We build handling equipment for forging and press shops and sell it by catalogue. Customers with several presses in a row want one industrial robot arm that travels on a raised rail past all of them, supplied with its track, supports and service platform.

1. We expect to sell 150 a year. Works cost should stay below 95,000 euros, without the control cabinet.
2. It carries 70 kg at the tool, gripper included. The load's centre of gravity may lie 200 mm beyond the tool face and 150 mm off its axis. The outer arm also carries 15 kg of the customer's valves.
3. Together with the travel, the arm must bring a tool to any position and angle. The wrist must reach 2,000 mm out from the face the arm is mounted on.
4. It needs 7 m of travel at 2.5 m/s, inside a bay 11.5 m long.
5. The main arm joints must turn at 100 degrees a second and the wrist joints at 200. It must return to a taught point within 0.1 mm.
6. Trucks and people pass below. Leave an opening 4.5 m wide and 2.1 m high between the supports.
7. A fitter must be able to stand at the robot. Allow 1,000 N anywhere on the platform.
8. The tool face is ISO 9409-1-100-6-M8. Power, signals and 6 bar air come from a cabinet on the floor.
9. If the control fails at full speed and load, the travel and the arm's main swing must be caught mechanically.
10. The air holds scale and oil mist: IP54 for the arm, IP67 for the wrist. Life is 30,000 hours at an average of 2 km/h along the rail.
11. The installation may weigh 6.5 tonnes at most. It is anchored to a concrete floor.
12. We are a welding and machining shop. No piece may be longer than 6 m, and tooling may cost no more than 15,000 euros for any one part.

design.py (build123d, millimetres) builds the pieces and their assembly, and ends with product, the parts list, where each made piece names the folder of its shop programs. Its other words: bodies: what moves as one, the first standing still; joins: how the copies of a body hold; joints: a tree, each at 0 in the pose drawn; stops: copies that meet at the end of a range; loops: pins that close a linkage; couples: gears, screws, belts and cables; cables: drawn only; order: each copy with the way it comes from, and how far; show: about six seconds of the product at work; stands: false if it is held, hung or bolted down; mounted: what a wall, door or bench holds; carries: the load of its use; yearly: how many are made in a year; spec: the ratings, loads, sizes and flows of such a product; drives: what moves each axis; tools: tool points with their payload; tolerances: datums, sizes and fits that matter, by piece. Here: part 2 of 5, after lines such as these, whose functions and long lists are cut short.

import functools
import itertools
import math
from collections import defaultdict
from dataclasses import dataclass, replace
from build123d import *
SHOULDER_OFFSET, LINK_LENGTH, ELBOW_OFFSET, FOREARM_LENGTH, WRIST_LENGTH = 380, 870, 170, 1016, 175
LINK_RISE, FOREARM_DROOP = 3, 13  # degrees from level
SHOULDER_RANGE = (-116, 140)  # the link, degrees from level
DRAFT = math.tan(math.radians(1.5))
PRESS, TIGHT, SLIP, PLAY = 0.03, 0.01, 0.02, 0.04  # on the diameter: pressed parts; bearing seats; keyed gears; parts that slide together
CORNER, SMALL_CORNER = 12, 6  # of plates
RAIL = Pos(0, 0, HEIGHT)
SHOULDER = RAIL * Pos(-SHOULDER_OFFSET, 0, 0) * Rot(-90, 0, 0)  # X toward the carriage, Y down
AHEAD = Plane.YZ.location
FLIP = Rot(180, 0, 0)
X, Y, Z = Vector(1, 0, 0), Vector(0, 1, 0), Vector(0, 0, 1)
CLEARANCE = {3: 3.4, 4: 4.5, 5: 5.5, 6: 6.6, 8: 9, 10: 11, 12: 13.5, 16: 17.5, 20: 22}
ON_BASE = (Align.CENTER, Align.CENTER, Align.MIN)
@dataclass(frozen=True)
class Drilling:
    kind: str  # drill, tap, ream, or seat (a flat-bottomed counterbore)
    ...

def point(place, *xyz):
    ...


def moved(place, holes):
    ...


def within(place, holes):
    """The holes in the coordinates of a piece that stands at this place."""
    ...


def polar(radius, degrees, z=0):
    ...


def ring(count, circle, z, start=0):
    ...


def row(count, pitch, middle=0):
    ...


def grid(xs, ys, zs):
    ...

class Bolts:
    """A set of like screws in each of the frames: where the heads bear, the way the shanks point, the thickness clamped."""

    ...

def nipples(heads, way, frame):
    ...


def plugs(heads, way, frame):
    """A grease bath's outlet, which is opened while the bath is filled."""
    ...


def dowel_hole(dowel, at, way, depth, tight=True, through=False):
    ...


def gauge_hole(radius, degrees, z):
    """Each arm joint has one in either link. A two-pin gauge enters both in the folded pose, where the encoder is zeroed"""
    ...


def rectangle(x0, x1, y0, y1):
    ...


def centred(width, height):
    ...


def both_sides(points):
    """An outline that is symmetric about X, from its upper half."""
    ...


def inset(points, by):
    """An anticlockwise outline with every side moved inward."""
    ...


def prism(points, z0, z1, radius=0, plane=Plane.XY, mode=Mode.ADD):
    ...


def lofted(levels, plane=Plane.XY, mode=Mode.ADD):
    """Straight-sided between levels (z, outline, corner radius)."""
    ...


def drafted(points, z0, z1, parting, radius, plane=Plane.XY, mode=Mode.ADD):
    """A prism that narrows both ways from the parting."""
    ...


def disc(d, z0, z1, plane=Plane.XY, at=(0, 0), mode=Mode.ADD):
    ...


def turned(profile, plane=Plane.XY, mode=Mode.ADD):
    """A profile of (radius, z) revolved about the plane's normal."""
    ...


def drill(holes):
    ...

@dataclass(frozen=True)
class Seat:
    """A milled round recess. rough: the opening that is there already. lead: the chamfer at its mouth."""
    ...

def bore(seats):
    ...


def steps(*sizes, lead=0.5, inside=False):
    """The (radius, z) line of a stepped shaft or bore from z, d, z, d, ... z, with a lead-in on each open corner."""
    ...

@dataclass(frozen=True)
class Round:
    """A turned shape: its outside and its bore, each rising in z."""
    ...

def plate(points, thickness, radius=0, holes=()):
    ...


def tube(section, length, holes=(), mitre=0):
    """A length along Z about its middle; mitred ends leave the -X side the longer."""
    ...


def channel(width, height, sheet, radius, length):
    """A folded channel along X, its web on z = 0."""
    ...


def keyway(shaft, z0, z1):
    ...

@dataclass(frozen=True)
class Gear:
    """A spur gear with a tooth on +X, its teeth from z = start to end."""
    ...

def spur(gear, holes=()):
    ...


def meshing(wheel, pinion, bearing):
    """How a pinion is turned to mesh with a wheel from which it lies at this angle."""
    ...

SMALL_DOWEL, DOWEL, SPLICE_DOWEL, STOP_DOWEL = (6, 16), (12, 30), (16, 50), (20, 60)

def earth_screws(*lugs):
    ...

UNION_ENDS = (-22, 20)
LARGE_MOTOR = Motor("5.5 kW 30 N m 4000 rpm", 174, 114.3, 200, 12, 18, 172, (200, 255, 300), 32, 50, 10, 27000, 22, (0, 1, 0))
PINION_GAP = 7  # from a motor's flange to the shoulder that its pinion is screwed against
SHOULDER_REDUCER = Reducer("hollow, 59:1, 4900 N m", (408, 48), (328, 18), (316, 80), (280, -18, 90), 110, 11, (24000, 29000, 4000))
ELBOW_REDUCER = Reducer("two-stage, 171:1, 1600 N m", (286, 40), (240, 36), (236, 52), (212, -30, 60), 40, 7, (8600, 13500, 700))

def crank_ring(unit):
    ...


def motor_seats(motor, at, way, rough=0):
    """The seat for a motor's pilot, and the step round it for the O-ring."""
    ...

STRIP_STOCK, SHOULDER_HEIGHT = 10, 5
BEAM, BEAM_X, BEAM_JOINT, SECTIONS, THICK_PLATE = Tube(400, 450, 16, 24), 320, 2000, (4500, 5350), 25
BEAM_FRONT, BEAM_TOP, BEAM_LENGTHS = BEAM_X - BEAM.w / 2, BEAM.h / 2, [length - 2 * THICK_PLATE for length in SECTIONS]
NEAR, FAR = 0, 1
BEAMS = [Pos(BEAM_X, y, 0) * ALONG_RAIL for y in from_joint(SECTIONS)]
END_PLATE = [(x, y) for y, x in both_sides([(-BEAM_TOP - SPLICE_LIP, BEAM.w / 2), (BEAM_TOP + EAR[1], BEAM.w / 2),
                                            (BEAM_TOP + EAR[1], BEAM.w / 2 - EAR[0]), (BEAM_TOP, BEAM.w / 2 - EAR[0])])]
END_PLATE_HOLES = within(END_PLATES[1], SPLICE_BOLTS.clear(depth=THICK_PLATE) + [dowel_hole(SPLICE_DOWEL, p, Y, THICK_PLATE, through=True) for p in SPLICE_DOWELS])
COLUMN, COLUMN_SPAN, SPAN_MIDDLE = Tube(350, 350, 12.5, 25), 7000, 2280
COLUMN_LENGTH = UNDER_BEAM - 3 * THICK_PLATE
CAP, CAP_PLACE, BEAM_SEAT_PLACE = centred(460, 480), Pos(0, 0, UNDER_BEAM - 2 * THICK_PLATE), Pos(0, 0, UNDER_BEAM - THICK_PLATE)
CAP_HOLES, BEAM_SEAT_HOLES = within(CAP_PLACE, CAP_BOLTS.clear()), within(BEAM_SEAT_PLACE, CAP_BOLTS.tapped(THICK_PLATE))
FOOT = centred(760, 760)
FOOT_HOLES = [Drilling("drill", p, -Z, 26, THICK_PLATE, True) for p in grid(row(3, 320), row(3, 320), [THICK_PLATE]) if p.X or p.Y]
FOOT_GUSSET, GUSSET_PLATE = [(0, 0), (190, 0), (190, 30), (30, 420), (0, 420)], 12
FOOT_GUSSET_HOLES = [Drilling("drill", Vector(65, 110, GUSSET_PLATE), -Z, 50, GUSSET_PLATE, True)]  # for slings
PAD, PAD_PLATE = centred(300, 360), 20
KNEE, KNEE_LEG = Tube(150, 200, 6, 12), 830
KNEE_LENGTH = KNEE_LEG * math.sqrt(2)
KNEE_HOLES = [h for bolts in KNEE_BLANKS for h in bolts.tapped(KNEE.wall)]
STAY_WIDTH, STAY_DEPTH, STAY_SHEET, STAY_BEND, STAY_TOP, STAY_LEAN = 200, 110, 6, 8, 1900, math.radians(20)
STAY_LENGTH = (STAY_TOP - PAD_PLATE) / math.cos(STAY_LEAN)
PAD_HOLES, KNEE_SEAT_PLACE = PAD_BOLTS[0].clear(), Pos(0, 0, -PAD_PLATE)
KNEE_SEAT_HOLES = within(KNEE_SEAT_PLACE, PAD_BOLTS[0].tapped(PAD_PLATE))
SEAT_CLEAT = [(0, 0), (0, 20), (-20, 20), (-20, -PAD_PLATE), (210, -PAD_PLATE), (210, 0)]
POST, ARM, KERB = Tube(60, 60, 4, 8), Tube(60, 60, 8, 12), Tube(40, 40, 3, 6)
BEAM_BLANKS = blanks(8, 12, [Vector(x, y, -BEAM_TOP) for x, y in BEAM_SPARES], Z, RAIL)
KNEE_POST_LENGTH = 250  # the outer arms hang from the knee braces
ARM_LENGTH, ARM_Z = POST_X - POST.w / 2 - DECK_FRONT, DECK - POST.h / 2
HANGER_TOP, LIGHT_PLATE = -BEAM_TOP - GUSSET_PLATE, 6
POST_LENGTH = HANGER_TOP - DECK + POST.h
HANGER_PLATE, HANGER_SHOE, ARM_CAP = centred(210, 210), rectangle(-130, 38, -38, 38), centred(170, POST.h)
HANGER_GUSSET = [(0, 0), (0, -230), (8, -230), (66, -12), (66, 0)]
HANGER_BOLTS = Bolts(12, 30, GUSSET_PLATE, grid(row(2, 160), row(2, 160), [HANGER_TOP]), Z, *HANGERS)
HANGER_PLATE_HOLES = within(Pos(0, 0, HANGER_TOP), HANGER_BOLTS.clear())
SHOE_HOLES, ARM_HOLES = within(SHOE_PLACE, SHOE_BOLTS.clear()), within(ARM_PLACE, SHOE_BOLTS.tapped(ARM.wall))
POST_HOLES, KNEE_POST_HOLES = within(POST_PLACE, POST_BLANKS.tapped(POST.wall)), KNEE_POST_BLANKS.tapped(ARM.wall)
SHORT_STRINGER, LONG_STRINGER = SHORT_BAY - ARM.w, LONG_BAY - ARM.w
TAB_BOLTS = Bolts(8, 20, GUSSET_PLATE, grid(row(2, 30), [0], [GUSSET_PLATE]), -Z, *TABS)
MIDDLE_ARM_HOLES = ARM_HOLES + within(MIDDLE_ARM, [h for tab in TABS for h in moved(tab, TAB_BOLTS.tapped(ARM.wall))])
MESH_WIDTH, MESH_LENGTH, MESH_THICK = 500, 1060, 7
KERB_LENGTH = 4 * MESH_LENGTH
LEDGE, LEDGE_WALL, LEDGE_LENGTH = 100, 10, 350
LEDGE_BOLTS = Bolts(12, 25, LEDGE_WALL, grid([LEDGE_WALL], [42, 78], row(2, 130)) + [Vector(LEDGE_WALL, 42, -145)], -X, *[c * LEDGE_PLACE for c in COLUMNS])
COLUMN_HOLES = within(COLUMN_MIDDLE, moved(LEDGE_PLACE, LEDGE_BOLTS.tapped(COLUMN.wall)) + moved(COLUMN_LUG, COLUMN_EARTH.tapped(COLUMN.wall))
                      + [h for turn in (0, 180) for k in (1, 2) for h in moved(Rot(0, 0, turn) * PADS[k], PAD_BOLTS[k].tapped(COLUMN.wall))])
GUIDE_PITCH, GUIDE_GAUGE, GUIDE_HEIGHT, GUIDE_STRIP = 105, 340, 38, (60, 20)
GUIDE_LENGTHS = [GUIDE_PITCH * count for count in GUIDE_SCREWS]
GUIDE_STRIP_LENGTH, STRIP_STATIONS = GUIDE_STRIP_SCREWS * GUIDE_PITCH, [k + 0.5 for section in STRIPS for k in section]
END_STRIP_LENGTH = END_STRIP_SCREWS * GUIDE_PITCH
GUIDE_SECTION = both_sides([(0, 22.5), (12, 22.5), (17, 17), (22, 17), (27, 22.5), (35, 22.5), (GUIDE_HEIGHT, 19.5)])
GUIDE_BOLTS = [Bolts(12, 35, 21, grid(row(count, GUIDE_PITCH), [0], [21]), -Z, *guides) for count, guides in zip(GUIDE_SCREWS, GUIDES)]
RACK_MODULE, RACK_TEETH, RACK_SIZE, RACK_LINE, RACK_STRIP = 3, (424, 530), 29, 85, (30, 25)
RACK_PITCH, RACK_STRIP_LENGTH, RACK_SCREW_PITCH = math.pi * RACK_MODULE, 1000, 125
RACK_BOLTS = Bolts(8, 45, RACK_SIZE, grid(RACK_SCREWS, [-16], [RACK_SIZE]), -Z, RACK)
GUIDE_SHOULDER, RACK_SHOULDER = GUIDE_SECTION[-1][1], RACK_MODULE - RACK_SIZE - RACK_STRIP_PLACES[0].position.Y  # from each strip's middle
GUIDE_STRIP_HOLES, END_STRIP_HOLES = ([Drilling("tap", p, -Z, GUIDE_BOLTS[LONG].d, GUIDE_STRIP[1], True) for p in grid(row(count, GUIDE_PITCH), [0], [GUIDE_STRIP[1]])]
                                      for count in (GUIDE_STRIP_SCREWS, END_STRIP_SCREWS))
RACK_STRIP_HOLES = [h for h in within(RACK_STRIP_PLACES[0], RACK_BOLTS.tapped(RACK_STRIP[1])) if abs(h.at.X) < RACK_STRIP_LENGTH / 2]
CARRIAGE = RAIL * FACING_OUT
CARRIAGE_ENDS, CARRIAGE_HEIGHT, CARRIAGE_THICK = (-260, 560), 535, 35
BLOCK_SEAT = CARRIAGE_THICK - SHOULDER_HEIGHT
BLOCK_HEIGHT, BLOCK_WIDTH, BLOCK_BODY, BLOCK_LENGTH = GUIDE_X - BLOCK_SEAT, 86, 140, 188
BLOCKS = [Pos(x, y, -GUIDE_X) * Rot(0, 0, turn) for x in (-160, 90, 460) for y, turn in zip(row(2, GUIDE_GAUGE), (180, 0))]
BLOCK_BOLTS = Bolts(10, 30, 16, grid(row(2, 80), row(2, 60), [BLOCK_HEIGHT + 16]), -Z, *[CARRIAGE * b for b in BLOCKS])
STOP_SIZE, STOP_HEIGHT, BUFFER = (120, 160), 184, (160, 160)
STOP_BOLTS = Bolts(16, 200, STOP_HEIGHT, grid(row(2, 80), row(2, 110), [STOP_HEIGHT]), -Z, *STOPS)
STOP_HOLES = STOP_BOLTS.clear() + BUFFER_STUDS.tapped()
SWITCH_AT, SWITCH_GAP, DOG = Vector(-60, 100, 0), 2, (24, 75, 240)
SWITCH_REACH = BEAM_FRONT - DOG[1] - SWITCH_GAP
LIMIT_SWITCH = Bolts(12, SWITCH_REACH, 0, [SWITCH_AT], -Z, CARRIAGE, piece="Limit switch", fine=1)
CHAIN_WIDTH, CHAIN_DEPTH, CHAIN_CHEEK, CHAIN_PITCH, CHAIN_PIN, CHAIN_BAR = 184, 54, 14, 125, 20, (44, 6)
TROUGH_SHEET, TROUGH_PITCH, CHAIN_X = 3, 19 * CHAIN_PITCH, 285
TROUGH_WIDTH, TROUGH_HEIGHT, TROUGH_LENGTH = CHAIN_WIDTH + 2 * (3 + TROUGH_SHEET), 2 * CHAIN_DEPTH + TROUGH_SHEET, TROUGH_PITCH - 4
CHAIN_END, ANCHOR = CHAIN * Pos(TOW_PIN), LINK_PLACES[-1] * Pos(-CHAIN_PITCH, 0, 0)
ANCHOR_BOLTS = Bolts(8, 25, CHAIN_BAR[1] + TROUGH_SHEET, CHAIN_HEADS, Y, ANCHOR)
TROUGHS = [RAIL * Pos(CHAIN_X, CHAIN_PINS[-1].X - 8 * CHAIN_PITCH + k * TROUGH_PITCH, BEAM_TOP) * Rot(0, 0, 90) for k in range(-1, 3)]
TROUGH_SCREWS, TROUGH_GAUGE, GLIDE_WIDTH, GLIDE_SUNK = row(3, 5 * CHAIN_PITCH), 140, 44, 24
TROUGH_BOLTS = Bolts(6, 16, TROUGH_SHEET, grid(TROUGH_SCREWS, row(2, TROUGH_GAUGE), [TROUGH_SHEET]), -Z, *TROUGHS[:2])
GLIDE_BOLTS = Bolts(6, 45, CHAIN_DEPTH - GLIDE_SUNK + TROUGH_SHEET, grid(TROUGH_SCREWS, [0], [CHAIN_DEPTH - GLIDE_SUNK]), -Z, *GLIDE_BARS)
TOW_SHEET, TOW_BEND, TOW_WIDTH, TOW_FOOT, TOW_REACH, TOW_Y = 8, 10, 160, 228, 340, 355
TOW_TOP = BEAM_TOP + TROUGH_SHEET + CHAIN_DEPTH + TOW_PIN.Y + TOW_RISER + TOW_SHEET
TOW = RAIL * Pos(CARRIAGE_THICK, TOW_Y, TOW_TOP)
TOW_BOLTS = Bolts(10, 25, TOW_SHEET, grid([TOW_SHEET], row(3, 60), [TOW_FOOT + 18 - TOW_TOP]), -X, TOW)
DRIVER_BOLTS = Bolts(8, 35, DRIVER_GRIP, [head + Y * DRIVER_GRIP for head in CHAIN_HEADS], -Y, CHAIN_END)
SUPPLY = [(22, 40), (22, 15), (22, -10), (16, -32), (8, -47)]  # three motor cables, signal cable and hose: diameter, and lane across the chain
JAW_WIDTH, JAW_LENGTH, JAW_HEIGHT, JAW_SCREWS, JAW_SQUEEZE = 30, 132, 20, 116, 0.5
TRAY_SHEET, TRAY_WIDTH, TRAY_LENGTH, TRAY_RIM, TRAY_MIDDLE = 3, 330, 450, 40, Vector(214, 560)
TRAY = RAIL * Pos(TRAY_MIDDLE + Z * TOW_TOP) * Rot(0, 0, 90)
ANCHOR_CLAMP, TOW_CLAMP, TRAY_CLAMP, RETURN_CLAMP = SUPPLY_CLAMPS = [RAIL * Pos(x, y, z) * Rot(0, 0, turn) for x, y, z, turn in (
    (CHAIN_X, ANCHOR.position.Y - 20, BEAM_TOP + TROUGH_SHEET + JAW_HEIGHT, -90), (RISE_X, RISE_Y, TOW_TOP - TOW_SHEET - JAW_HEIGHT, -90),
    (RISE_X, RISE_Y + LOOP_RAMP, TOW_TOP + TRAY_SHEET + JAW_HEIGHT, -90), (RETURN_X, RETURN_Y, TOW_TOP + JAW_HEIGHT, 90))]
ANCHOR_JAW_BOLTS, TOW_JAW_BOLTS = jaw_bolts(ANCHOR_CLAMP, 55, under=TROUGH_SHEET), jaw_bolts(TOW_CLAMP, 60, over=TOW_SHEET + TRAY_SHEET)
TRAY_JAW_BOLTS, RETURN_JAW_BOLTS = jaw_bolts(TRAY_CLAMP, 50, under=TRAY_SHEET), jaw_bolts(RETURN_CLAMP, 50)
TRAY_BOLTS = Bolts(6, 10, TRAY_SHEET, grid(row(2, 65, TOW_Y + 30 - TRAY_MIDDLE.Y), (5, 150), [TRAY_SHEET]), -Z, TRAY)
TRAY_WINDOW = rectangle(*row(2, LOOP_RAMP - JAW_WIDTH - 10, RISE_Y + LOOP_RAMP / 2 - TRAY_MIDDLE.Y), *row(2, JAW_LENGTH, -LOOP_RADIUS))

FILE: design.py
TRAY_HOLES = TRAY_BOLTS.clear() + within(TRAY, moved(TOW_CLAMP, TOW_JAW_BOLTS.clear(depth=TRAY_SHEET)) + moved(TRAY_CLAMP, TRAY_JAW_BOLTS.clear(skip=2 * JAW_HEIGHT)))
TOW_HOLES = TOW_BOLTS.clear() + within(TOW, moved(CHAIN_END, DRIVER_BOLTS.clear(depth=TOW_SHEET)) + moved(TRAY, TRAY_BOLTS.tapped(TOW_SHEET))
                                       + moved(TOW_CLAMP, TOW_JAW_BOLTS.clear(skip=TRAY_SHEET, depth=TOW_SHEET)) + moved(RETURN_CLAMP, RETURN_JAW_BOLTS.tapped(TOW_SHEET)))
TROUGH_HOLES = TROUGH_BOLTS.clear() + within(TROUGHS[1], moved(ANCHOR, ANCHOR_BOLTS.clear(skip=CHAIN_BAR[1])) + moved(ANCHOR_CLAMP, ANCHOR_JAW_BOLTS.clear(skip=2 * JAW_HEIGHT)))


def beam_holes(section):
    sets = (BEAM_BLANKS, HANGER_BOLTS, STOP_BOLTS, TROUGH_BOLTS, GLIDE_BOLTS, ANCHOR_BOLTS, ANCHOR_JAW_BOLTS)
    holes = [h for bolts in sets for frame in bolts.frames for h in moved(frame, bolts.tapped(BEAM.wall))]
    return [h for h in within(RAIL * BEAMS[section], holes) if abs(h.at.Z) < BEAM_LENGTHS[section] / 2]


def make_near_beam():
    return tube(BEAM, BEAM_LENGTHS[NEAR], beam_holes(NEAR))


def make_far_beam():
    return tube(BEAM, BEAM_LENGTHS[FAR], beam_holes(FAR))


def make_beam_end_plate():
    return plate(END_PLATE, THICK_PLATE, SMALL_CORNER, END_PLATE_HOLES)


def make_beam_seat():
    return plate(CAP, THICK_PLATE, CORNER, BEAM_SEAT_HOLES)


def make_knee_seat():
    return plate(PAD, PAD_PLATE, CORNER, KNEE_SEAT_HOLES)


def make_seat_cleat():
    return plate(SEAT_CLEAT, GUSSET_PLATE)


def strip(size, length, shoulder, holes):
    with BuildPart() as part:
        prism(centred(length, size[0]), 0, size[1])
        prism(rectangle(*row(2, length), shoulder, math.copysign(size[0] / 2, shoulder)), size[1], size[1] + SHOULDER_HEIGHT)
        drill(holes)
    return part.part


def make_guide_strip():
    return strip(GUIDE_STRIP, GUIDE_STRIP_LENGTH, GUIDE_SHOULDER, GUIDE_STRIP_HOLES)


def make_end_strip():
    return strip(GUIDE_STRIP, END_STRIP_LENGTH, GUIDE_SHOULDER, END_STRIP_HOLES)


def make_rack_strip():
    return strip(RACK_STRIP, RACK_STRIP_LENGTH, RACK_SHOULDER, RACK_STRIP_HOLES)


def make_limit_dog():
    return plate(centred(*DOG[:2]), DOG[2])


def make_limit_switch():
    """An M12 x 1 barrel to IEC 60947-5-2, with its lock nut and plug."""
    with BuildPart() as part:
        turned(Round(steps(-SWITCH_REACH, 12, 14, 15, 40)).profile())
        with BuildSketch():
            RegularPolygon(8.5, 6, major_radius=False)
        extrude(amount=4)
    return part.part


def make_column():
    return tube(COLUMN, COLUMN_LENGTH, COLUMN_HOLES)


def make_column_foot():
    return plate(FOOT, THICK_PLATE, CORNER, FOOT_HOLES)


def make_column_cap():
    return plate(CAP, THICK_PLATE, CORNER, CAP_HOLES)


def make_foot_gusset():
    return plate(FOOT_GUSSET, GUSSET_PLATE, holes=FOOT_GUSSET_HOLES)


def make_brace_pad():
    return plate(PAD, PAD_PLATE, CORNER, PAD_HOLES)


def make_knee_brace():
    return tube(KNEE, KNEE_LENGTH, KNEE_HOLES, 45)


def stay_ends(height):
    """Where the floor brace's flanges end, at this height over its web: on the column's pad and on the floor's."""
    return -STAY_LENGTH / 2 + height / math.tan(STAY_LEAN), STAY_LENGTH / 2 - height * math.tan(STAY_LEAN)


def make_floor_brace():
    knuckle = STAY_SHEET + STAY_BEND
    (web_top, web_foot), (top, foot) = stay_ends(knuckle), stay_ends(STAY_DEPTH)
    side = [(web_top, 0), (web_foot, 0), (web_foot, knuckle), (foot, STAY_DEPTH), (top, STAY_DEPTH), (web_top, knuckle)]
    with BuildPart() as part:
        channel(STAY_WIDTH, STAY_DEPTH, STAY_SHEET, STAY_BEND, STAY_LENGTH)
        prism(side, -STAY_WIDTH, STAY_WIDTH, plane=Plane.XZ, mode=Mode.INTERSECT)
    return part.part


def make_hanger_plate():
    return plate(HANGER_PLATE, GUSSET_PLATE, CORNER, HANGER_PLATE_HOLES)


def make_hanger_post():
    return tube(POST, POST_LENGTH, POST_HOLES)


def make_knee_post():
    return tube(ARM, KNEE_POST_LENGTH, KNEE_POST_HOLES)


def make_hanger_gusset():
    return plate(HANGER_GUSSET, LIGHT_PLATE)


def make_hanger_shoe():
    return plate(HANGER_SHOE, GUSSET_PLATE, SMALL_CORNER, SHOE_HOLES)


def make_catwalk_arm():
    return tube(ARM, ARM_LENGTH, ARM_HOLES)


def make_middle_arm():
    return tube(ARM, ARM_LENGTH, MIDDLE_ARM_HOLES)


def make_catwalk_tab():
    return plate(centred(ARM.w, ARM.h), GUSSET_PLATE, holes=TAB_BOLTS.clear())


def make_arm_cap():
    return plate(ARM_CAP, LIGHT_PLATE, SMALL_CORNER)


def make_long_stringer():
    return tube(POST, LONG_STRINGER)


def make_short_stringer():
    return tube(POST, SHORT_STRINGER)


def make_catwalk_kerb():
    return tube(KERB, KERB_LENGTH)


def make_catwalk_ledge():
    section = [(0, 0), (LEDGE, 0), (LEDGE, LEDGE_WALL), (LEDGE_WALL, LEDGE_WALL), (LEDGE_WALL, LEDGE), (0, LEDGE)]
    with BuildPart() as part:
        prism(section, -LEDGE_LENGTH / 2, LEDGE_LENGTH / 2)
        drill(LEDGE_BOLTS.clear())
    return part.part


def make_mesh_panel():
    """Expanded metal, mesh 76 x 40."""
    meshes = grid(row(12, 40), row(13, 76), [0]) + grid(row(11, 40), row(12, 76), [0])
    diamond = [Vector(14, 0), Vector(0, 27), Vector(-14, 0), Vector(0, -27)]
    sheet = Face(Wire.make_polygon(centred(MESH_WIDTH, MESH_LENGTH)), [Wire.make_polygon([m + p for p in diamond]) for m in meshes])
    with BuildPart() as part:
        extrude(sheet, MESH_THICK, dir=Z, clean=False)
    return part.part


ALONG_GUIDE = Plane((0, 0, 0), x_dir=Z, z_dir=X)


def make_guide_rail(which):
    bolts, half = GUIDE_BOLTS[which], GUIDE_LENGTHS[which] / 2
    with BuildPart() as part:
        prism(GUIDE_SECTION, -half, half, plane=ALONG_GUIDE)
        drill(bolts.clear(sunk=GUIDE_HEIGHT - bolts.grip))
    return part.part


def make_guide_block():
    """Its grease nipple stands on the side that looks away from the other rail."""
    ends, port = row(2, BLOCK_LENGTH), Plane(((BLOCK_BODY + BLOCK_LENGTH) / 4, 0, BLOCK_HEIGHT - 20), z_dir=Y)
    with BuildPart() as part:
        prism(rectangle(9.5, BLOCK_HEIGHT, *row(2, BLOCK_WIDTH)), *row(2, BLOCK_BODY), 2, ALONG_GUIDE)
        prism(rectangle(10.5, BLOCK_HEIGHT - 8, -42, 42), *ends, 4, ALONG_GUIDE)  # return caps and wipers
        turned(Round(steps(41, 10, 47, 5, 50, 6.5, 54, lead=1)).profile(), port)
        prism(inset(GUIDE_SECTION, -0.04), *ends, plane=ALONG_GUIDE, mode=Mode.SUBTRACT)
        drill(BLOCK_BOLTS.tapped())
    return part.part


def make_rack():
    """Its pitch line lies on X and its teeth point to +Y. The butted lengths, of which one bridges the beam's joint, are drawn as one."""
    m, slope, back = RACK_MODULE, math.tan(math.radians(20)), RACK_MODULE - RACK_SIZE
    tip, root = math.pi * m / 4 - m * slope, math.pi * m / 4 + 1.25 * m * slope
    start, end = -RACK_TEETH[NEAR] * RACK_PITCH, RACK_TEETH[FAR] * RACK_PITCH
    teeth = [(x + dx, y) for x in row(sum(RACK_TEETH), RACK_PITCH, (start + end) / 2) for dx, y in ((-root, -1.25 * m), (-tip, m), (tip, m), (root, -1.25 * m))]
    holes = [Pos(head.X, head.Y) * Wire.make_circle(CLEARANCE[RACK_BOLTS.d] / 2) for head in RACK_BOLTS.heads]
    side = Face(Wire.make_polygon([(start, back), (start, -1.25 * m), *teeth, (end, -1.25 * m), (end, back)]), holes)
    with BuildPart() as part:
        extrude(side, RACK_SIZE, dir=Z, clean=False)
    return part.part


def make_end_stop():
    return plate(centred(*STOP_SIZE), STOP_HEIGHT, holes=STOP_HOLES)


def make_chain_trough():
    with BuildPart() as part:
        channel(TROUGH_WIDTH, TROUGH_HEIGHT, TROUGH_SHEET, TROUGH_SHEET, TROUGH_LENGTH)
        drill(TROUGH_HOLES)
    return part.part


def make_tow_arm():
    """An angle with its outer corner on the Y axis."""
    drop, far = TOW_FOOT - TOW_TOP, 2 * TOW_REACH
    with BuildPart() as part:
        prism(rectangle(0, far, -far, 0), -TOW_WIDTH / 2, TOW_WIDTH / 2, TOW_BEND + TOW_SHEET, Plane.XZ)
        prism(rectangle(TOW_SHEET, far, -far, -TOW_SHEET), -TOW_WIDTH, TOW_WIDTH, TOW_BEND, Plane.XZ, Mode.SUBTRACT)
        prism(rectangle(0, TOW_REACH, drop, 0), -TOW_WIDTH, TOW_WIDTH, plane=Plane.XZ, mode=Mode.INTERSECT)
        drill(TOW_HOLES)
    return part.part


def make_cable_tray():
    with BuildPart() as part:
        channel(TRAY_WIDTH, TRAY_RIM, TRAY_SHEET, TRAY_SHEET, TRAY_LENGTH)
        prism(TRAY_WINDOW, 0, TRAY_SHEET, CORNER, mode=Mode.SUBTRACT)
        drill(TRAY_HOLES)
    return part.part


def make_clamp_jaw():
    """Half of a strain-relief clamp; its grooves have flared mouths."""
    with BuildPart() as part:
        prism(centred(JAW_WIDTH, JAW_LENGTH), 0, JAW_HEIGHT, 3)
        for d, lane in SUPPLY:
            groove = steps(-JAW_WIDTH / 2, d - JAW_SQUEEZE, JAW_WIDTH / 2, lead=1, inside=True)
            turned(Round(groove).profile(), Plane(Pos(0, lane, 0) * AHEAD), Mode.SUBTRACT)
        drill(RETURN_JAW_BOLTS.clear())
    return part.part


def make_glide_bar():
    with BuildPart() as part:
        prism(centred(TROUGH_LENGTH, GLIDE_WIDTH), 0, CHAIN_DEPTH)
        chamfer(part.edges().filter_by(Axis.Y).group_by(Axis.Z)[-1], 5)
        drill(GLIDE_BOLTS.clear(sunk=GLIDE_SUNK))
    return part.part


def make_chain_link(bolts=None, riser=0):
    """Two cranked cheeks, with pins at the origin and eyes a pitch further. An end link has a plate for its bolts in place of the crossbars."""
    half, outer = CHAIN_DEPTH / 2, CHAIN_WIDTH / 2
    inner, middle, bar = outer - CHAIN_CHEEK, outer - CHAIN_CHEEK / 2, row(2, CHAIN_BAR[0], CHAIN_PITCH / 2)
    with BuildPart() as part:
        for x, stretch, faces in ((0, (0, bar[1]), (inner, middle - 0.1)), (CHAIN_PITCH, (bar[0], CHAIN_PITCH), (middle + 0.1, outer))):
            disc(CHAIN_DEPTH, *faces, at=(x, 0))
            prism(rectangle(*stretch, -half, half), *faces)
        prism(rectangle(*bar, -half, half), inner, outer)
        disc(CHAIN_PIN, inner, outer)
        disc(CHAIN_PIN + 0.2, inner, outer, at=(CHAIN_PITCH, 0), mode=Mode.SUBTRACT)
        for y in [(half - CHAIN_BAR[1], half + riser)] if bolts else [row(2, CHAIN_BAR[1], y) for y in row(2, CHAIN_DEPTH - CHAIN_BAR[1] - 4)]:
            prism(rectangle(*bar, *y), 0, inner)
        mirror(about=Plane.XY)
        drill(bolts.clear() if bolts else [])
    return part.part


# ================================================================ rail drive, behind the shoulder base
def on_rack(x, pinion):
    """The frame of a pinion on the carriage, turned to mesh with the rack."""
    radius = pinion.module * pinion.teeth / 2
    return CARRIAGE * Pos(x, radius - RACK_LINE, 0) * FLIP * Rot(0, 0, 90 - math.degrees((BEAM_JOINT - x) / radius))


PINION_PILOT = 32
RAIL_PINION = Gear(RACK_MODULE, 30, 0, 32, steps(0, PINION_PILOT, 32, inside=True), thinned=0.015)
DRIVE_X, PINION_RADIUS, GEARBOX_LENGTH, GEARBOX_PILOT, GEARBOX_OUTPUT, GEARBOX_RATIO = 400, RAIL_PINION.teeth * RACK_MODULE / 2, 105, 130, 72, 5
DRIVE_PLACE = Pos(DRIVE_X, PINION_RADIUS - RACK_LINE, 0) * FLIP
DRIVE = CARRIAGE * DRIVE_PLACE  # X along the rail, Y up, Z toward the beam
PINION_Z = BEAM_FRONT - RACK_STRIP[1] - RACK_SIZE - 2
PINION_END = PINION_Z + RAIL_PINION.end
RAIL_MOTOR_PLACE = Pos(0, 0, -GEARBOX_LENGTH) * Rot(0, 0, 45)
RAIL_MOTOR = DRIVE * RAIL_MOTOR_PLACE
GEARBOX_BOLTS = Bolts(12, 40, 18, ring(4, 200, -18, 45), Z, DRIVE)
PINION_BOLTS = Bolts(8, 45, RAIL_PINION.end, ring(8, 56, PINION_END), -Z, on_rack(DRIVE_X, RAIL_PINION))  # class 12.9: their friction holds 670 N m
RAIL_PINION_HOLES = within(Pos(0, 0, PINION_Z), PINION_BOLTS.clear())
# The gearbox has play in the carriage. A jack screw lifts it until the pinion has 0.05 of backlash, and then takes the teeth's thrust
JACK_BLOCK, JACK_GAP, JACK_PROUD = (60, 20, 20), 4, 11
JACK_PLACE = Pos(DRIVE_PLACE.position + Y * ((LARGE_MOTOR.square + JACK_BLOCK[1]) / 2 + JACK_GAP))
JACK = CARRIAGE * JACK_PLACE
JACK_BOLTS = Bolts(8, 35, JACK_BLOCK[2], grid(row(2, 38), [0], [JACK_BLOCK[2]]), -Z, JACK)
JACK_SCREW = Bolts(8, JACK_PROUD + JACK_BLOCK[1] + JACK_GAP, JACK_PROUD, [Vector(0, JACK_BLOCK[1] / 2 + JACK_PROUD, JACK_BLOCK[2] / 2)], -Y, JACK)
JACK_HOLES = JACK_BOLTS.clear() + JACK_SCREW.tapped(JACK_BLOCK[1])
# A foam pinion spreads grease on the rack; a nipple on the carriage's face feeds it through its hollow axle
GREASER, GREASER_X, GREASER_Z = Gear(RACK_MODULE, 18, 0, 25, steps(0, 12.1, 25, inside=True)), 525, PINION_Z + 4
GREASER_FRAME = on_rack(GREASER_X, GREASER)
GREASER_AXLE = Bolts(10, 14, 0, [Z * CARRIAGE_THICK], -Z, GREASER_FRAME, piece="Greasing axle")
RACK_NIPPLE = nipples([point(CARRIAGE.inverse() * GREASER_FRAME, 0, 0, 0)], -Z, CARRIAGE)


def motor_bolts(motor, length, *frames):
    return Bolts(motor.screw, length, motor.flange, ring(4, motor.circle, -motor.flange, 45), Z, *frames)


RAIL_MOTOR_BOLTS = motor_bolts(LARGE_MOTOR, 35, RAIL_MOTOR)
GEARBOX_COLLAR = rectangle(26, 40, 30, 44)  # the input's bearing
GEARBOX_HOLES = GEARBOX_BOLTS.clear() + moved(RAIL_MOTOR_PLACE, RAIL_MOTOR_BOLTS.tapped(22))
GUARD_RADIUS, GUARD_WALL, GUARD_FOOT, GUARD_TOP = 54, 3, (84, 5), 36
GUARD_FACE = CARRIAGE_THICK + GUARD_FOOT[1]
GUARD_BOLTS = Bolts(5, 12, GUARD_FOOT[1], [polar(76, a, GUARD_FACE) for a in (180, 270, 360)], -Z, DRIVE)


def make_pinion_guard():
    """A trough round the pinion, open toward the rack."""
    end = BEAM_FRONT - 4
    with BuildPart() as part:
        for r, z, mode in ((GUARD_FOOT[0], GUARD_FACE, Mode.ADD), (GUARD_RADIUS, end, Mode.ADD), (GUARD_RADIUS - GUARD_WALL, end, Mode.SUBTRACT)):
            with BuildSketch(Plane.XY.offset(CARRIAGE_THICK)):
                with BuildLine():
                    ThreePointArc((-r, 0), (0, -r), (r, 0))
                    Polyline((r, 0), (r, GUARD_TOP), (-r, GUARD_TOP), (-r, 0))
                make_face()
            extrude(amount=z - CARRIAGE_THICK, dir=Z, mode=mode)
        drill(GUARD_BOLTS.clear())
    return part.part


def make_gearbox_case():
    square = centred(LARGE_MOTOR.square, LARGE_MOTOR.square)
    with BuildPart() as part:
        turned(Round(steps(1 - GEARBOX_LENGTH, 150, 0, GEARBOX_PILOT - PLAY, 14, 90, 55)).profile())
        prism(square, -GEARBOX_BOLTS.grip, 0, 12)
        prism(square, 0, 22, 12, Plane(RAIL_MOTOR_PLACE))
        disc(LARGE_MOTOR.pilot, -GEARBOX_LENGTH, 6 - GEARBOX_LENGTH, mode=Mode.SUBTRACT)
        disc(55.1, -GEARBOX_LENGTH, 0, mode=Mode.SUBTRACT)
        disc(GEARBOX_OUTPUT + 0.1, -5, 55, mode=Mode.SUBTRACT)
        disc(120.1, -45.05, -4.95, mode=Mode.SUBTRACT)
        turned(inset(GEARBOX_COLLAR, -0.05), Plane(RAIL_MOTOR_PLACE), Mode.SUBTRACT)
        drill(GEARBOX_HOLES)
    return part.part


def make_gearbox_output():
    with BuildPart() as part:
        turned(Round(steps(-45, 120, -5, GEARBOX_OUTPUT, PINION_Z, PINION_PILOT - TIGHT, PINION_Z + 10)).profile())
        drill(PINION_BOLTS.tapped())
    return part.part


def make_gearbox_input():
    """In the motor's frame."""
    with BuildPart() as part:
        disc(55, 8, GEARBOX_LENGTH - 45.5)
        turned(GEARBOX_COLLAR)
        disc(LARGE_MOTOR.shaft, 8, LARGE_MOTOR.shaft_length + 2, mode=Mode.SUBTRACT)
        keyway(LARGE_MOTOR.shaft, 8, LARGE_MOTOR.shaft_length)
    return part.part


def make_rail_pinion():
    return spur(RAIL_PINION, RAIL_PINION_HOLES)


def make_jack_block():
    return plate(centred(*JACK_BLOCK[:2]), JACK_BLOCK[2], holes=JACK_HOLES)


def make_greasing_axle():
    start = GREASER_Z - CARRIAGE_THICK
    middle, end = start + GREASER.end / 2, start + GREASER.end
    with BuildPart() as part:
        turned(Round(steps(-GREASER_AXLE.length, GREASER_AXLE.d, 0, 20, start - 0.1, 12, end + 0.1, 20, end + 4)).profile())
        with BuildSketch():
            RegularPolygon(11, 6, major_radius=False)
        extrude(amount=10)
        drill([Drilling("drill", Z * -GREASER_AXLE.length, Z, 4, GREASER_AXLE.length + middle + 2), Drilling("drill", Vector(6, 0, middle), -X, 3, 12, True)])
    return part.part


# ================================================================ shoulder
BASE_PLATE, BASE_WIDTH, BASE_RADIUS, BASE_WALL, STOCK = 28, 550, 205, 9, 3
BASE_NEAR, BASE_FLOOR, BASE_FAR, GEAR_FLOOR = -190, -104, 233, -122  # along J2
PLATE_FRONT, BASE_PARTING = SHOULDER_OFFSET - BASE_PLATE, SHOULDER_OFFSET - BASE_PLATE / 2
BASE_OUTLINE = rectangle(-CARRIAGE_HEIGHT / 2, CARRIAGE_HEIGHT / 2, CARRIAGE_ENDS[0], CARRIAGE_ENDS[0] + BASE_WIDTH)
BASE_WINDOW = rectangle(-165, 165, -85, 200)
BASE_RIB = (200, 245, -60, 16)  # under the body: its tip, its depth at the plate, its place along J2, its thickness
SLANT = 38  # of both covers' joints
BASE_JOINT = Plane((-150, 0, -100), x_dir=(math.cos(math.radians(SLANT)), 0, math.sin(math.radians(SLANT))),
                   z_dir=(-math.sin(math.radians(SLANT)), 0, math.cos(math.radians(SLANT))))
SHOULDER_FLANGE = both_sides([(2, 120), (160, 202), (538, 202)])
BASE_JOINT_FACE = rectangle(0, 560, -215, 215)  # milled
COVER_FLANGE, COVER_WALL, COVER_STOCK, RIM = 6, 4.5, 2, 22
GASKET, GASKET_GAP = 2, 1.6  # between the covers' milled faces, free and squeezed
FOAM, FOAM_GAP = 5, 3.5  # on walls that stay as cast
UNDER_COVER, UNDER_PANEL = Pos(0, 0, -(GASKET + GASKET_GAP) / 2), Pos(0, 0, -(FOAM + FOAM_GAP) / 2)
SHOULDER_MOUTH = inset(SHOULDER_FLANGE, RIM)
BASE_TOP = (Rot(0, 0, -math.degrees(math.atan(DRAFT))) * Pos(0, -BASE_RADIUS, 0) * Rot(90, 0, 0))  # Y along J2, Z out of the wall

# The motor stands beside the axis, so that the harness can pass through the hollow reducer
SHOULDER_UNIT_PLACE = Pos(0, 0, BASE_NEAR) * FLIP
SHOULDER_UNIT = SHOULDER * SHOULDER_UNIT_PLACE
SHOULDER_GEAR = Gear(2.5, 75, 0, 26, steps(0, 110, 4, 72, 26, inside=True))
SHOULDER_PINION = Gear(2.5, 25, 18, 44, steps(0, LARGE_MOTOR.shaft + SLIP, 44, inside=True), LARGE_MOTOR.shaft, 50)
SHOULDER_CENTRES = SHOULDER_GEAR.module * (SHOULDER_GEAR.teeth + SHOULDER_PINION.teeth) / 2
SHOULDER_MOTOR_PLACE = Pos(SHOULDER_CENTRES, 0, BASE_FLOOR) * FLIP
SHOULDER_MOTOR = SHOULDER * SHOULDER_MOTOR_PLACE
SHOULDER_ROTOR = SHOULDER_MOTOR * meshing(SHOULDER_GEAR, SHOULDER_PINION, 0)
SHOULDER_GEAR_Z = BASE_FLOOR - PINION_GAP - SHOULDER_PINION.end
SHOULDER_GEAR_PLACE = SHOULDER * Pos(0, 0, SHOULDER_GEAR_Z)
SHOULDER_GEAR_BOLTS = Bolts(8, 25, 13, ring(8, 92, 17), -Z, SHOULDER_GEAR_PLACE)
SHOULDER_GEAR_HOLES = SHOULDER_GEAR_BOLTS.clear(sunk=9)
SHOULDER_PINION_BOLT = Bolts(10, 25, 3, [Z * (PINION_GAP + SHOULDER_PINION.end + 3)], -Z, SHOULDER_ROTOR)
SHOULDER_MOTOR_BOLTS = motor_bolts(LARGE_MOTOR, 35, SHOULDER_MOTOR)
SHOULDER_CASE_BOLTS = Bolts(12, 55, 35, ring(24, 356, 35, 7.5), -Z, SHOULDER_UNIT)
TUBE_SEAL, TUBE_SEAT = (65, 80, 8), 68  # the link's seal runs on the cable tube
CABLE_TUBE = Round(steps(-194, TUBE_SEAL[0], -20, TUBE_SEAT + 3 * PRESS, 0, 74, 4, lead=1), steps(-194, 56, 4, lead=1.5, inside=True))
CABLE_TUBE_PLACE = SHOULDER * Pos(0, 0, BASE_FLOOR)

BASE_MIDDLE = CARRIAGE_ENDS[0] + BASE_WIDTH / 2
BASE_HEADS = grid([PLATE_FRONT], row(2, 140), row(2, 496, BASE_MIDDLE)) + grid([PLATE_FRONT], row(2, 470), row(2, 430, BASE_MIDDLE))
BASE_BOLTS = Bolts(20, 55, BASE_PLATE, BASE_HEADS, X, SHOULDER)
DOWELS = grid([SHOULDER_OFFSET], row(2, 300), [CARRIAGE_ENDS[0] + BASE_WIDTH - 27])
EYEBOLT = Bolts(16, 27, 0, [Vector(PLATE_FRONT, -160, -226)], X, SHOULDER, piece="Eyebolt")
# A steel block on two ribs of the base backs a stopper for each end of J2; a flat on either side of the link meets it end-on.
# A stopper bears the drive's push. A runaway crushes it at a steady force, and it is then renewed
STOPPER_SIZE, STOPPER_PLATE, STOPPER_KN, STOPPER_STROKE = (63, 68), (65, 4), 115, 40
STOP_FLAT, STOP_BLOCK_THICK, STOP_RIB, STOP_GAUGE = Vector(252, 118, -228), 70, 40, 76
STOP_LEAD = 1  # degrees from each end of the range to its stopper

STOP_ANGLE = 180 - (SHOULDER_RANGE[1] - SHOULDER_RANGE[0]) / 2 - STOP_LEAD  # from the block's middle to the link as it touches
STOP_BLOCK_PLACE = Rot(0, 0, sum(SHOULDER_RANGE) / 2) * SHOULDER_UNIT_PLACE
STOP_BLOCK_FRAME = SHOULDER * STOP_BLOCK_PLACE
STOPPER_FOOT = Vector(STOP_FLAT.X, STOP_FLAT.Y + STOPPER_SIZE[1], BASE_NEAR - STOP_FLAT.Z)
STOPPERS = [Bolts(12, 18, 0, [polar(STOPPER_FOOT.X, side * STOP_ANGLE, STOPPER_FOOT.Z) + polar(STOPPER_FOOT.Y, side * (STOP_ANGLE - 90))],
                  polar(1, side * (STOP_ANGLE - 90)), STOP_BLOCK_FRAME, piece="Shoulder stopper") for side in (-1, 1)]
STOP_CHEEK = [tuple(polar(along, STOP_ANGLE) + polar(STOPPER_FOOT.Y, STOP_ANGLE - 90))[:2] for along in (STOP_FLAT.X - 66, STOP_FLAT.X + 38)]
STOP_BLOCK = both_sides([*STOP_CHEEK, (340, 56), (340, 28), (330, 18)])  # behind the hub, with a notch round one of the base's screws
# In each rib a screw holds the block down and a hardened dowel takes the blow; block and base are reamed together
STOP_BLOCK_BOLTS = Bolts(16, 100, STOP_BLOCK_THICK, grid([292], row(2, STOP_GAUGE), [STOP_BLOCK_THICK]), -Z, STOP_BLOCK_FRAME)
STOP_DOWELS, STOP_DOWEL_DEPTH = grid([322], row(2, STOP_GAUGE), [0]), STOP_DOWEL[1] / 2
BASE_PLUGS = plugs(grid([-30], row(2, 200), [BASE_FLOOR + STOCK]), -Z, SHOULDER)
BASE_LUG = Pos(262, 168, BASE_FLOOR + STOCK) * Rot(0, 0, -90)
BASE_EARTH = earth_screws(SHOULDER * BASE_LUG)

# Connector plate, air inlet and battery box on the upper wall
PANEL = SHOULDER * BASE_TOP * Pos(285, 45, FOAM_GAP)
PANEL_OUTLINE, PANEL_MOUTH, PANEL_SHEET = centred(120, 290), centred(72, 260), 8
# Size 10B rectangular connectors: four M4 on 83 x 32 round a window of 65 x 35
SOCKETS, SOCKET_WINDOW, SOCKET_HEIGHT = grid([0], row(4, 70), [PANEL_SHEET]), centred(65, 35), 29
SOCKET_BODY, PLUG_ENTRY = centred(73, 43), Vector(62, 0, 74)
SIGNAL_SOCKET, ARM_SOCKET, RAIL_SOCKET, SHOULDER_SOCKET = range(len(SOCKETS))
PANEL_WINDOWS = [[(x, y + s.Y) for x, y in SOCKET_WINDOW] for s in SOCKETS]
PANEL_BOLTS = Bolts(6, 20, PANEL_SHEET + FOAM_GAP, grid(row(2, 100), row(3, 135), [PANEL_SHEET]), -Z, PANEL)
SOCKET_BOLTS = Bolts(4, 10, 4, grid(row(2, 83), row(2, 32), [4]), -Z, *[PANEL * Pos(s) for s in SOCKETS])
PANEL_HOLES = PANEL_BOLTS.clear() + [h for s in SOCKETS for h in moved(Pos(s), SOCKET_BOLTS.tapped(PANEL_SHEET))]
AIR_INLET = SHOULDER * BASE_TOP * Pos(200, -88, 0)
INLET_UNION = Bolts(14, -UNION_ENDS[0], 0, [Vector()], -Z, AIR_INLET, piece="Air union")
BATTERY_BOX = SHOULDER * BASE_TOP * Pos(120, -30, FOAM_GAP)
BATTERY_OUTLINE, BATTERY_MOUTH, BATTERY_HEIGHT, BATTERY_FLOOR, CELL = centred(84, 124), centred(44, 84), 30, 4, (26, 50)
BATTERY_BOLTS = Bolts(4, 16, BATTERY_FLOOR + FOAM_GAP, grid(row(2, 66), row(2, 90), [BATTERY_FLOOR]), -Z, BATTERY_BOX)
LID_BOLTS = Bolts(4, 10, 2, grid(row(2, 66), [0], [BATTERY_HEIGHT + 2]), -Z, BATTERY_BOX)
BATTERY_LEAD = [Drilling("drill", Z * -FOAM_GAP, -Z, 10, BASE_WALL, True)]
# The rail motor's power and encoder leads leave through the far wall
RAIL_LEADS, LEAD_HOLES, ENCODER_LEAD = grid([322], [-115, -160], [BASE_FAR + 1]), (32, 20), 6
SHOULDER_COVER_PLACE = BASE_JOINT.offset(GASKET_GAP).location
SHOULDER_COVER = SHOULDER * SHOULDER_COVER_PLACE
SHOULDER_COVER_HEADS = [Vector(x, y, COVER_FLANGE) for x, y in both_sides([(13, 60), (45, 130), (150, 184), (280, 191), (405, 191), (527, 185), (527, 60)])]
SHOULDER_COVER_BOLTS = Bolts(6, 16, COVER_FLANGE + GASKET_GAP, SHOULDER_COVER_HEADS, -Z, SHOULDER_COVER)
SHOULDER_RIDGE, SHOULDER_HOOD, HOOD_WALL = both_sides([(205, 75), (235, 105), (320, 105)]), 250, 6
COVER_EYEBOLT = Bolts(8, 13, 0, [Vector(235, -70, SHOULDER_HOOD)], -Z, SHOULDER_COVER, piece="Cover eyebolt")  # tethers the cover when it is taken off overhead
SHOULDER_COVER_HOLES = SHOULDER_COVER_BOLTS.clear() + COVER_EYEBOLT.tapped(HOOD_WALL)

SHOULDER_GAUGE, ELBOW_GAUGE = 67, 70  # from the link's centre line
BASE_HOLES = (gauge_hole(BASE_RADIUS, 180 + LINK_RISE + SHOULDER_GAUGE, BASE_NEAR + 12)
              + [Drilling("tap", p, X, 8, 12) for p in grid([PLATE_FRONT], (140, 165, 210), [CARRIAGE_ENDS[0] + 14])]  # spare
              + BASE_BOLTS.clear() + EYEBOLT.tapped(BASE_PLATE) + moved(STOP_BLOCK_PLACE, STOP_BLOCK_BOLTS.tapped()) + BASE_PLUGS.tapped(BASE_FLOOR + STOCK - GEAR_FLOOR)
              + [dowel_hole(DOWEL, p, -X, BASE_PLATE, False, True) for p in DOWELS]
              + moved(STOP_BLOCK_PLACE, [Drilling("ream", p, -Z, STOP_DOWEL[0] - PRESS, STOP_DOWEL_DEPTH + 2) for p in STOP_DOWELS])
              + [Drilling("drill", p + Z, -Z, d, BASE_WALL + 2, True) for p, d in zip(RAIL_LEADS, LEAD_HOLES)]
              + moved(BASE_LUG, BASE_EARTH.tapped(BASE_WALL + STOCK)) + moved(SHOULDER_COVER_PLACE, SHOULDER_COVER_BOLTS.tapped())
              + moved(SHOULDER_UNIT_PLACE, SHOULDER_CASE_BOLTS.tapped())
              + moved(SHOULDER_MOTOR_PLACE, [replace(h, depth=BASE_FLOOR - GEAR_FLOOR + 4) for h in SHOULDER_MOTOR_BOLTS.tapped()])
              + within(SHOULDER, moved(PANEL, [replace(h, depth=BASE_WALL + 4) for h in PANEL_BOLTS.tapped()]) + moved(AIR_INLET, INLET_UNION.tapped(BASE_WALL))
                       + moved(BATTERY_BOX, BATTERY_BOLTS.tapped(BASE_WALL) + BATTERY_LEAD)))
BASE_NEAR_SEATS = [Seat(Z * BASE_NEAR, Z, SHOULDER_REDUCER.spigot[0], 22, 322, 0.5),
                   Seat(Z * GEAR_FLOOR, Z, TUBE_SEAT, 24, 0, 0.5),
                   Seat(Vector(SHOULDER_CENTRES, 0, GEAR_FLOOR), Z, 71, 24)]
BASE_FAR_SEATS = [Seat(Z * (BASE_FLOOR + STOCK), -Z, 80, STOCK, TUBE_SEAT), *motor_seats(LARGE_MOTOR, SHOULDER_MOTOR_PLACE.position, -Z, 71)]
BASE_DATUM = CARRIAGE_HEIGHT / 2 - 2  # the plate's lower edge is milled
MOTOR_PAD = rectangle(SHOULDER_CENTRES - 95, SHOULDER_CENTRES + 95, -95, 95)


def horseshoe(radius, end, z0, z1, mode=Mode.ADD):
    """The base's outline about J2: round in front, and widening with its draft up to x = end."""
    lean = math.degrees(math.atan(DRAFT))
    start = polar(radius, 90 + lean)
    half = start.Y + (end - start.X) * DRAFT
    with BuildSketch(Plane.XY.offset(z0)) as sketch:
        with BuildLine():
            ThreePointArc(start, (-radius, 0), (start.X, -start.Y))
            Polyline(start, (end, half), (end, -half), (start.X, -start.Y))
        make_face()
    extrude(sketch.sketch, z1 - z0, dir=Z, mode=mode)


def base_body(stock=0):
    """The outside, with stock on the faces that are milled."""
    foot, slope = BASE_JOINT.offset(STOCK).origin, BASE_JOINT.x_dir
    crest = foot + slope * ((BASE_FAR - foot.Z) / slope.Z)
    side = [(-210, BASE_NEAR), (PLATE_FRONT, BASE_NEAR), (PLATE_FRONT, BASE_FAR + 2), (crest.X, BASE_FAR), (foot.X, foot.Z), (-210, foot.Z - 2)]
    with BuildPart() as part:
        horseshoe(BASE_RADIUS, PLATE_FRONT, BASE_NEAR, BASE_FAR + 2)
        prism(side, -BASE_WIDTH, BASE_WIDTH, plane=Plane.XZ, mode=Mode.INTERSECT)
        tip, depth, z, thick = BASE_RIB
        lofted([(x, rectangle(BASE_RADIUS, y, *row(2, thick - 2 * DRAFT * (PLATE_FRONT - x), z)), 0) for x, y in ((tip, BASE_RADIUS + 4), (PLATE_FRONT, depth))], Plane.YZ)
        drafted(BASE_OUTLINE, PLATE_FRONT, SHOULDER_OFFSET + stock, BASE_PARTING, 40, Plane.YZ)
    return part.part


@functools.cache
def base_room():
    """The motor's room, with its openings under the cover, through the plate and under the sockets."""
    floor = BASE_FLOOR + STOCK
    mouth = [(BASE_JOINT.from_local_coords(p).X, p[1]) for p in SHOULDER_MOUTH]
    with BuildPart() as part:
        horseshoe(BASE_RADIUS - BASE_WALL, PLATE_FRONT + 8, floor, BASE_FAR - BASE_WALL)
        split(bisect_by=BASE_JOINT.offset(-RIM), keep=Keep.BOTTOM)
        prism(mouth, floor, BASE_FAR + 40, 12)
        split(bisect_by=BASE_JOINT, keep=Keep.BOTTOM)
        prism(BASE_WINDOW, PLATE_FRONT, SHOULDER_OFFSET, 10, Plane.YZ)
        prism(inset(BASE_WINDOW, -20), SHOULDER_OFFSET - 8, SHOULDER_OFFSET + STOCK, 20, Plane.YZ)
        for window in PANEL_WINDOWS:
            prism(inset(window, -3), -FOAM_GAP - 2 * BASE_WALL, -FOAM_GAP, SMALL_CORNER, Plane(SHOULDER.inverse() * PANEL))
    return part.part


def stop_ribs():
    """Taken out of the core, with stock on their tops."""
    for y in row(2, STOP_GAUGE):
        prism(rectangle(BASE_RADIUS - 20, SHOULDER_OFFSET, *row(2, STOP_RIB, y)), BASE_NEAR - BASE_FLOOR, 0, plane=Plane(STOP_BLOCK_PLACE), mode=Mode.SUBTRACT)
        prism(rectangle(STOP_BLOCK[0][0], STOP_BLOCK[2][0], *row(2, STOP_RIB, y)), 0, STOCK, plane=Plane(STOP_BLOCK_PLACE), mode=Mode.SUBTRACT)


@functools.cache
def base_recesses():
    """On the link's side: the gear room behind the reducer, and a pocket between it and the plate."""
    with BuildPart() as part:
        prism(both_sides([(60, 196), (PLATE_FRONT - 4, 203)]), BASE_NEAR - STOCK, BASE_FLOOR - BASE_WALL, 12)
        disc(2 * BASE_RADIUS - 20, BASE_NEAR - STOCK, BASE_FLOOR, mode=Mode.SUBTRACT)
        stop_ribs()
        prism(MOTOR_PAD, GEAR_FLOOR, BASE_FLOOR, 20, mode=Mode.SUBTRACT)
        disc(BASE_NEAR_SEATS[0].rough, BASE_NEAR - STOCK, GEAR_FLOOR)
    return part.part


def make_shoulder_base():
    with BuildPart() as part:
        add(base_body())
        add([base_room(), base_recesses()], mode=Mode.SUBTRACT)
        prism(MOTOR_PAD, BASE_FLOOR, BASE_FLOOR + STOCK, 20, mode=Mode.SUBTRACT)
        prism(BASE_JOINT_FACE, 0, 2 * STOCK, plane=BASE_JOINT, mode=Mode.SUBTRACT)
        split(bisect_by=Plane(Y * BASE_DATUM, z_dir=Y), keep=Keep.BOTTOM)
        bore(BASE_NEAR_SEATS + BASE_FAR_SEATS)
        drill(BASE_HOLES)
    return part.part


STOP_BLOCK_HOLES = (STOP_BLOCK_BOLTS.clear() + [h for stopper in STOPPERS for h in stopper.tapped()]
                    + [dowel_hole(STOP_DOWEL, p, Z, STOP_BLOCK_THICK, False, True) for p in STOP_DOWELS])


def make_stop_block():
    return plate(STOP_BLOCK, STOP_BLOCK_THICK, SMALL_CORNER, STOP_BLOCK_HOLES)


def make_shoulder_stopper():
    """A core of aluminium honeycomb, bonded between two steel plates, on a stud. Its cells aren't drawn."""
    (core, height), (across, thick), stud = STOPPER_SIZE, STOPPER_PLATE, STOPPERS[0]
    with BuildPart() as part:
        turned(Round(steps(-stud.length, stud.d, 0, across, thick, core, height - thick, across, height)).profile())
    return part.part


def shoulder_hood(wall=0, stock=0):
    """The cover's hood or, with a wall, the room in it."""
    foot = inset(SHOULDER_FLANGE, RIM - 2 + 1.15 * wall)
    with BuildPart() as part:
        lofted([(-stock, inset(foot, -0.3), 12), (COVER_FLANGE, foot, 12), (SHOULDER_HOOD - wall, inset(SHOULDER_RIDGE, wall), 12)])
    return part.part


def shoulder_cover_casting(stock=0):
    with BuildPart() as part:
        drafted(SHOULDER_FLANGE, -stock, COVER_FLANGE, -stock, 10)
        add(shoulder_hood())
        add(shoulder_hood(HOOD_WALL, stock), mode=Mode.SUBTRACT)
    return part.part


def make_shoulder_cover():
    with BuildPart() as part:
        add(shoulder_cover_casting())
        drill(SHOULDER_COVER_HOLES)
    return part.part


def gasket(flange, mouth, bolts, thickness=GASKET):
    with BuildPart() as part:
        prism(flange, 0, thickness, CORNER)
        prism(mouth, 0, thickness, CORNER, mode=Mode.SUBTRACT)
        drill(bolts.clear())
    return part.part


def make_shoulder_gasket():
    return gasket(SHOULDER_FLANGE, SHOULDER_MOUTH, SHOULDER_COVER_BOLTS)


def make_shoulder_gear():
    return spur(SHOULDER_GEAR, SHOULDER_GEAR_HOLES)


def make_shoulder_pinion():
    return spur(SHOULDER_PINION)


def make_shoulder_input():
    """The reducer's hollow crankshaft, in its gear's frame."""
    with BuildPart() as part:
        turned(Round(steps(-105, SHOULDER_REDUCER.bore - PLAY, 4), steps(-105, 72, 4, inside=True)).profile())
        turned(crank_ring(SHOULDER_REDUCER), Plane(SHOULDER_GEAR_PLACE.inverse() * SHOULDER_UNIT))
        drill(SHOULDER_GEAR_BOLTS.tapped())
    return part.part


def make_cable_tube():
    with BuildPart() as part:
        turned(CABLE_TUBE.profile())
    return part.part


def make_connector_plate():
    with BuildPart() as part:
        prism(PANEL_OUTLINE, 0, PANEL_SHEET, CORNER)
        for window in PANEL_WINDOWS:
            prism(window, 0, PANEL_SHEET, SMALL_CORNER, mode=Mode.SUBTRACT)
        drill(PANEL_HOLES)
    return part.part


def make_connector_gasket():
    return gasket(PANEL_OUTLINE, PANEL_MOUTH, PANEL_BOLTS, FOAM)


def make_battery_gasket():
    return gasket(BATTERY_OUTLINE, BATTERY_MOUTH, BATTERY_BOLTS, FOAM)


def make_base_socket():
    """A bulkhead housing with its locking lever."""
    with BuildPart() as part:
        prism(centred(93, 43), 0, SOCKET_BOLTS.grip, 5)
        prism(SOCKET_BODY, 0, SOCKET_HEIGHT, 4)
        prism(centred(56, 48), 14, SOCKET_HEIGHT, 2)
        drill(SOCKET_BOLTS.clear())
    return part.part


def make_base_plug():
    """The keyed hood, with its gland toward the beam."""
    with BuildPart() as part:
        lofted([(SOCKET_HEIGHT, SOCKET_BODY, 4), (PLUG_ENTRY.Z, SOCKET_BODY, 4), (SOCKET_HEIGHT + 72, rectangle(-20, 36.5, -20, 20), 4)])
        turned(Round(steps(30, 36, 50, 30, PLUG_ENTRY.X, lead=1)).profile(), Plane(Pos(0, 0, PLUG_ENTRY.Z) * AHEAD))
    return part.part


CELLS = [BATTERY_BOX * Pos(-CELL[1] / 2, y, BATTERY_HEIGHT - CELL[0] / 2 - 0.2) * AHEAD for y in row(4, 28)]


def make_battery_box():
    with BuildPart() as part:
        prism(BATTERY_OUTLINE, 0, BATTERY_HEIGHT, 6)
        with Locations(*grid([0], row(4, 28), [BATTERY_HEIGHT - CELL[0] - 0.2])):
            Box(CELL[1], CELL[0] + 0.2, BATTERY_HEIGHT, align=ON_BASE, mode=Mode.SUBTRACT)
        drill(BATTERY_BOLTS.clear(sunk=BATTERY_HEIGHT - BATTERY_FLOOR) + LID_BOLTS.tapped())
    return part.part


def make_battery_lid():
    with BuildPart() as part:
        prism(BATTERY_OUTLINE, BATTERY_HEIGHT, BATTERY_HEIGHT + LID_BOLTS.grip, 6)
        drill(LID_BOLTS.clear())
    return part.part


def make_cell():
    """IEC LR14."""
    with BuildPart() as part:
        turned(Round(steps(0, CELL[0], CELL[1] - 1.5, 7.5, CELL[1])).profile())
    return part.part


CARRIAGE_OUTLINE = rectangle(*CARRIAGE_ENDS, -CARRIAGE_HEIGHT / 2, CARRIAGE_HEIGHT / 2)
# The blocks sit in two milled channels. The upper one's edge rests on its blocks; the lower blocks follow their rail
BLOCK_CHANNELS = [(y - BLOCK_WIDTH / 2 - free, y + BLOCK_WIDTH / 2 + 2) for y, free in zip(row(2, GUIDE_GAUGE), (0, 2))]
CARRIAGE_SEATS = [Seat(DRIVE_PLACE.position, -Z, GEARBOX_PILOT + 2, CARRIAGE_THICK + 0.5, 122, 1)]
CARRIAGE_HOLES = ([h for block in BLOCKS for h in moved(block, BLOCK_BOLTS.clear(sunk=BLOCK_SEAT - BLOCK_BOLTS.grip))]
                  + moved(DRIVE_PLACE, GEARBOX_BOLTS.tapped(CARRIAGE_THICK) + GUARD_BOLTS.tapped()) + LIMIT_SWITCH.tapped(CARRIAGE_THICK)
                  + moved(JACK_PLACE, JACK_BOLTS.tapped()) + RACK_NIPPLE.tapped(CARRIAGE_THICK)
                  + within(CARRIAGE, moved(TOW, TOW_BOLTS.tapped())
                           + moved(SHOULDER, BASE_BOLTS.tapped(CARRIAGE_THICK) + [dowel_hole(DOWEL, p, X, CARRIAGE_THICK, through=True) for p in DOWELS])))


def make_carriage_plate():
    with BuildPart() as part:
        prism(CARRIAGE_OUTLINE, -CARRIAGE_THICK, 0, CORNER)
        for edges in BLOCK_CHANNELS:
            prism(rectangle(*CARRIAGE_ENDS, *edges), -CARRIAGE_THICK, -BLOCK_SEAT, mode=Mode.SUBTRACT)
        bore(CARRIAGE_SEATS)
        drill(CARRIAGE_HOLES)
    return part.part


# ================================================================ lower link
LINK_FACE, LINK_PARTING, LINK_WALL = -360, -348, 8
# Along the link: x, half its width, and its inner face
LINK_ROWS = [(90, 180, -200), (155, 150, -200), (220, 124, -200), (285, 109, -200), (350, 104, -200), (415, 103, -200),
             (480, 103, -214), (545, 104, -242), (610, 106, -252), (675, 108, -256), (740, 112, -266), (805, 118, -290)]
HUB_MOUTH, HUB_RADIUS, HUB_GIRTH, HUB_RIM, HUB_FLOOR, HUB_BACK = 186, 200, 212, -410, -303, -240
HUB_SEAT, HUB_PASSAGE = BASE_NEAR - SHOULDER_REDUCER.carrier[2], 35
ELBOW_MOUNT = -275
END_RADIUS, END_FACE, END_FLOOR, END_BACK = 144, -385, -367, -317
END_POCKETS, POCKET_RADIUS, POCKET_FLOOR, POCKET_LEAN = (60, 180, 300), 72, (40, 68), 9
END_SEAT = ELBOW_MOUNT - ELBOW_REDUCER.carrier[2]
AT_ELBOW = Pos(LINK_LENGTH, 0, 0)
HARNESS_SLOT = rectangle(222, 590, -32, 32)
STOP_FLAT_ENDS = (STOP_FLAT.X - 44, STOP_FLAT.X + 48)  # the stopper's face slides outward as it is crushed
# Clears the base plate when the link swings over the beam, to the end of the stopper's stroke
SCOOP = [(295, -22), (425, -64), (520, -42), (520, 200), (295, 200)]
SCOOP_FLOOR = CARRIAGE_ENDS[0] - 6


def clusters(radius, count, spacing, z, thirds=(0, 120, 240)):
    return [polar(radius, third + a, z) for third in thirds for a in row(count, spacing)]
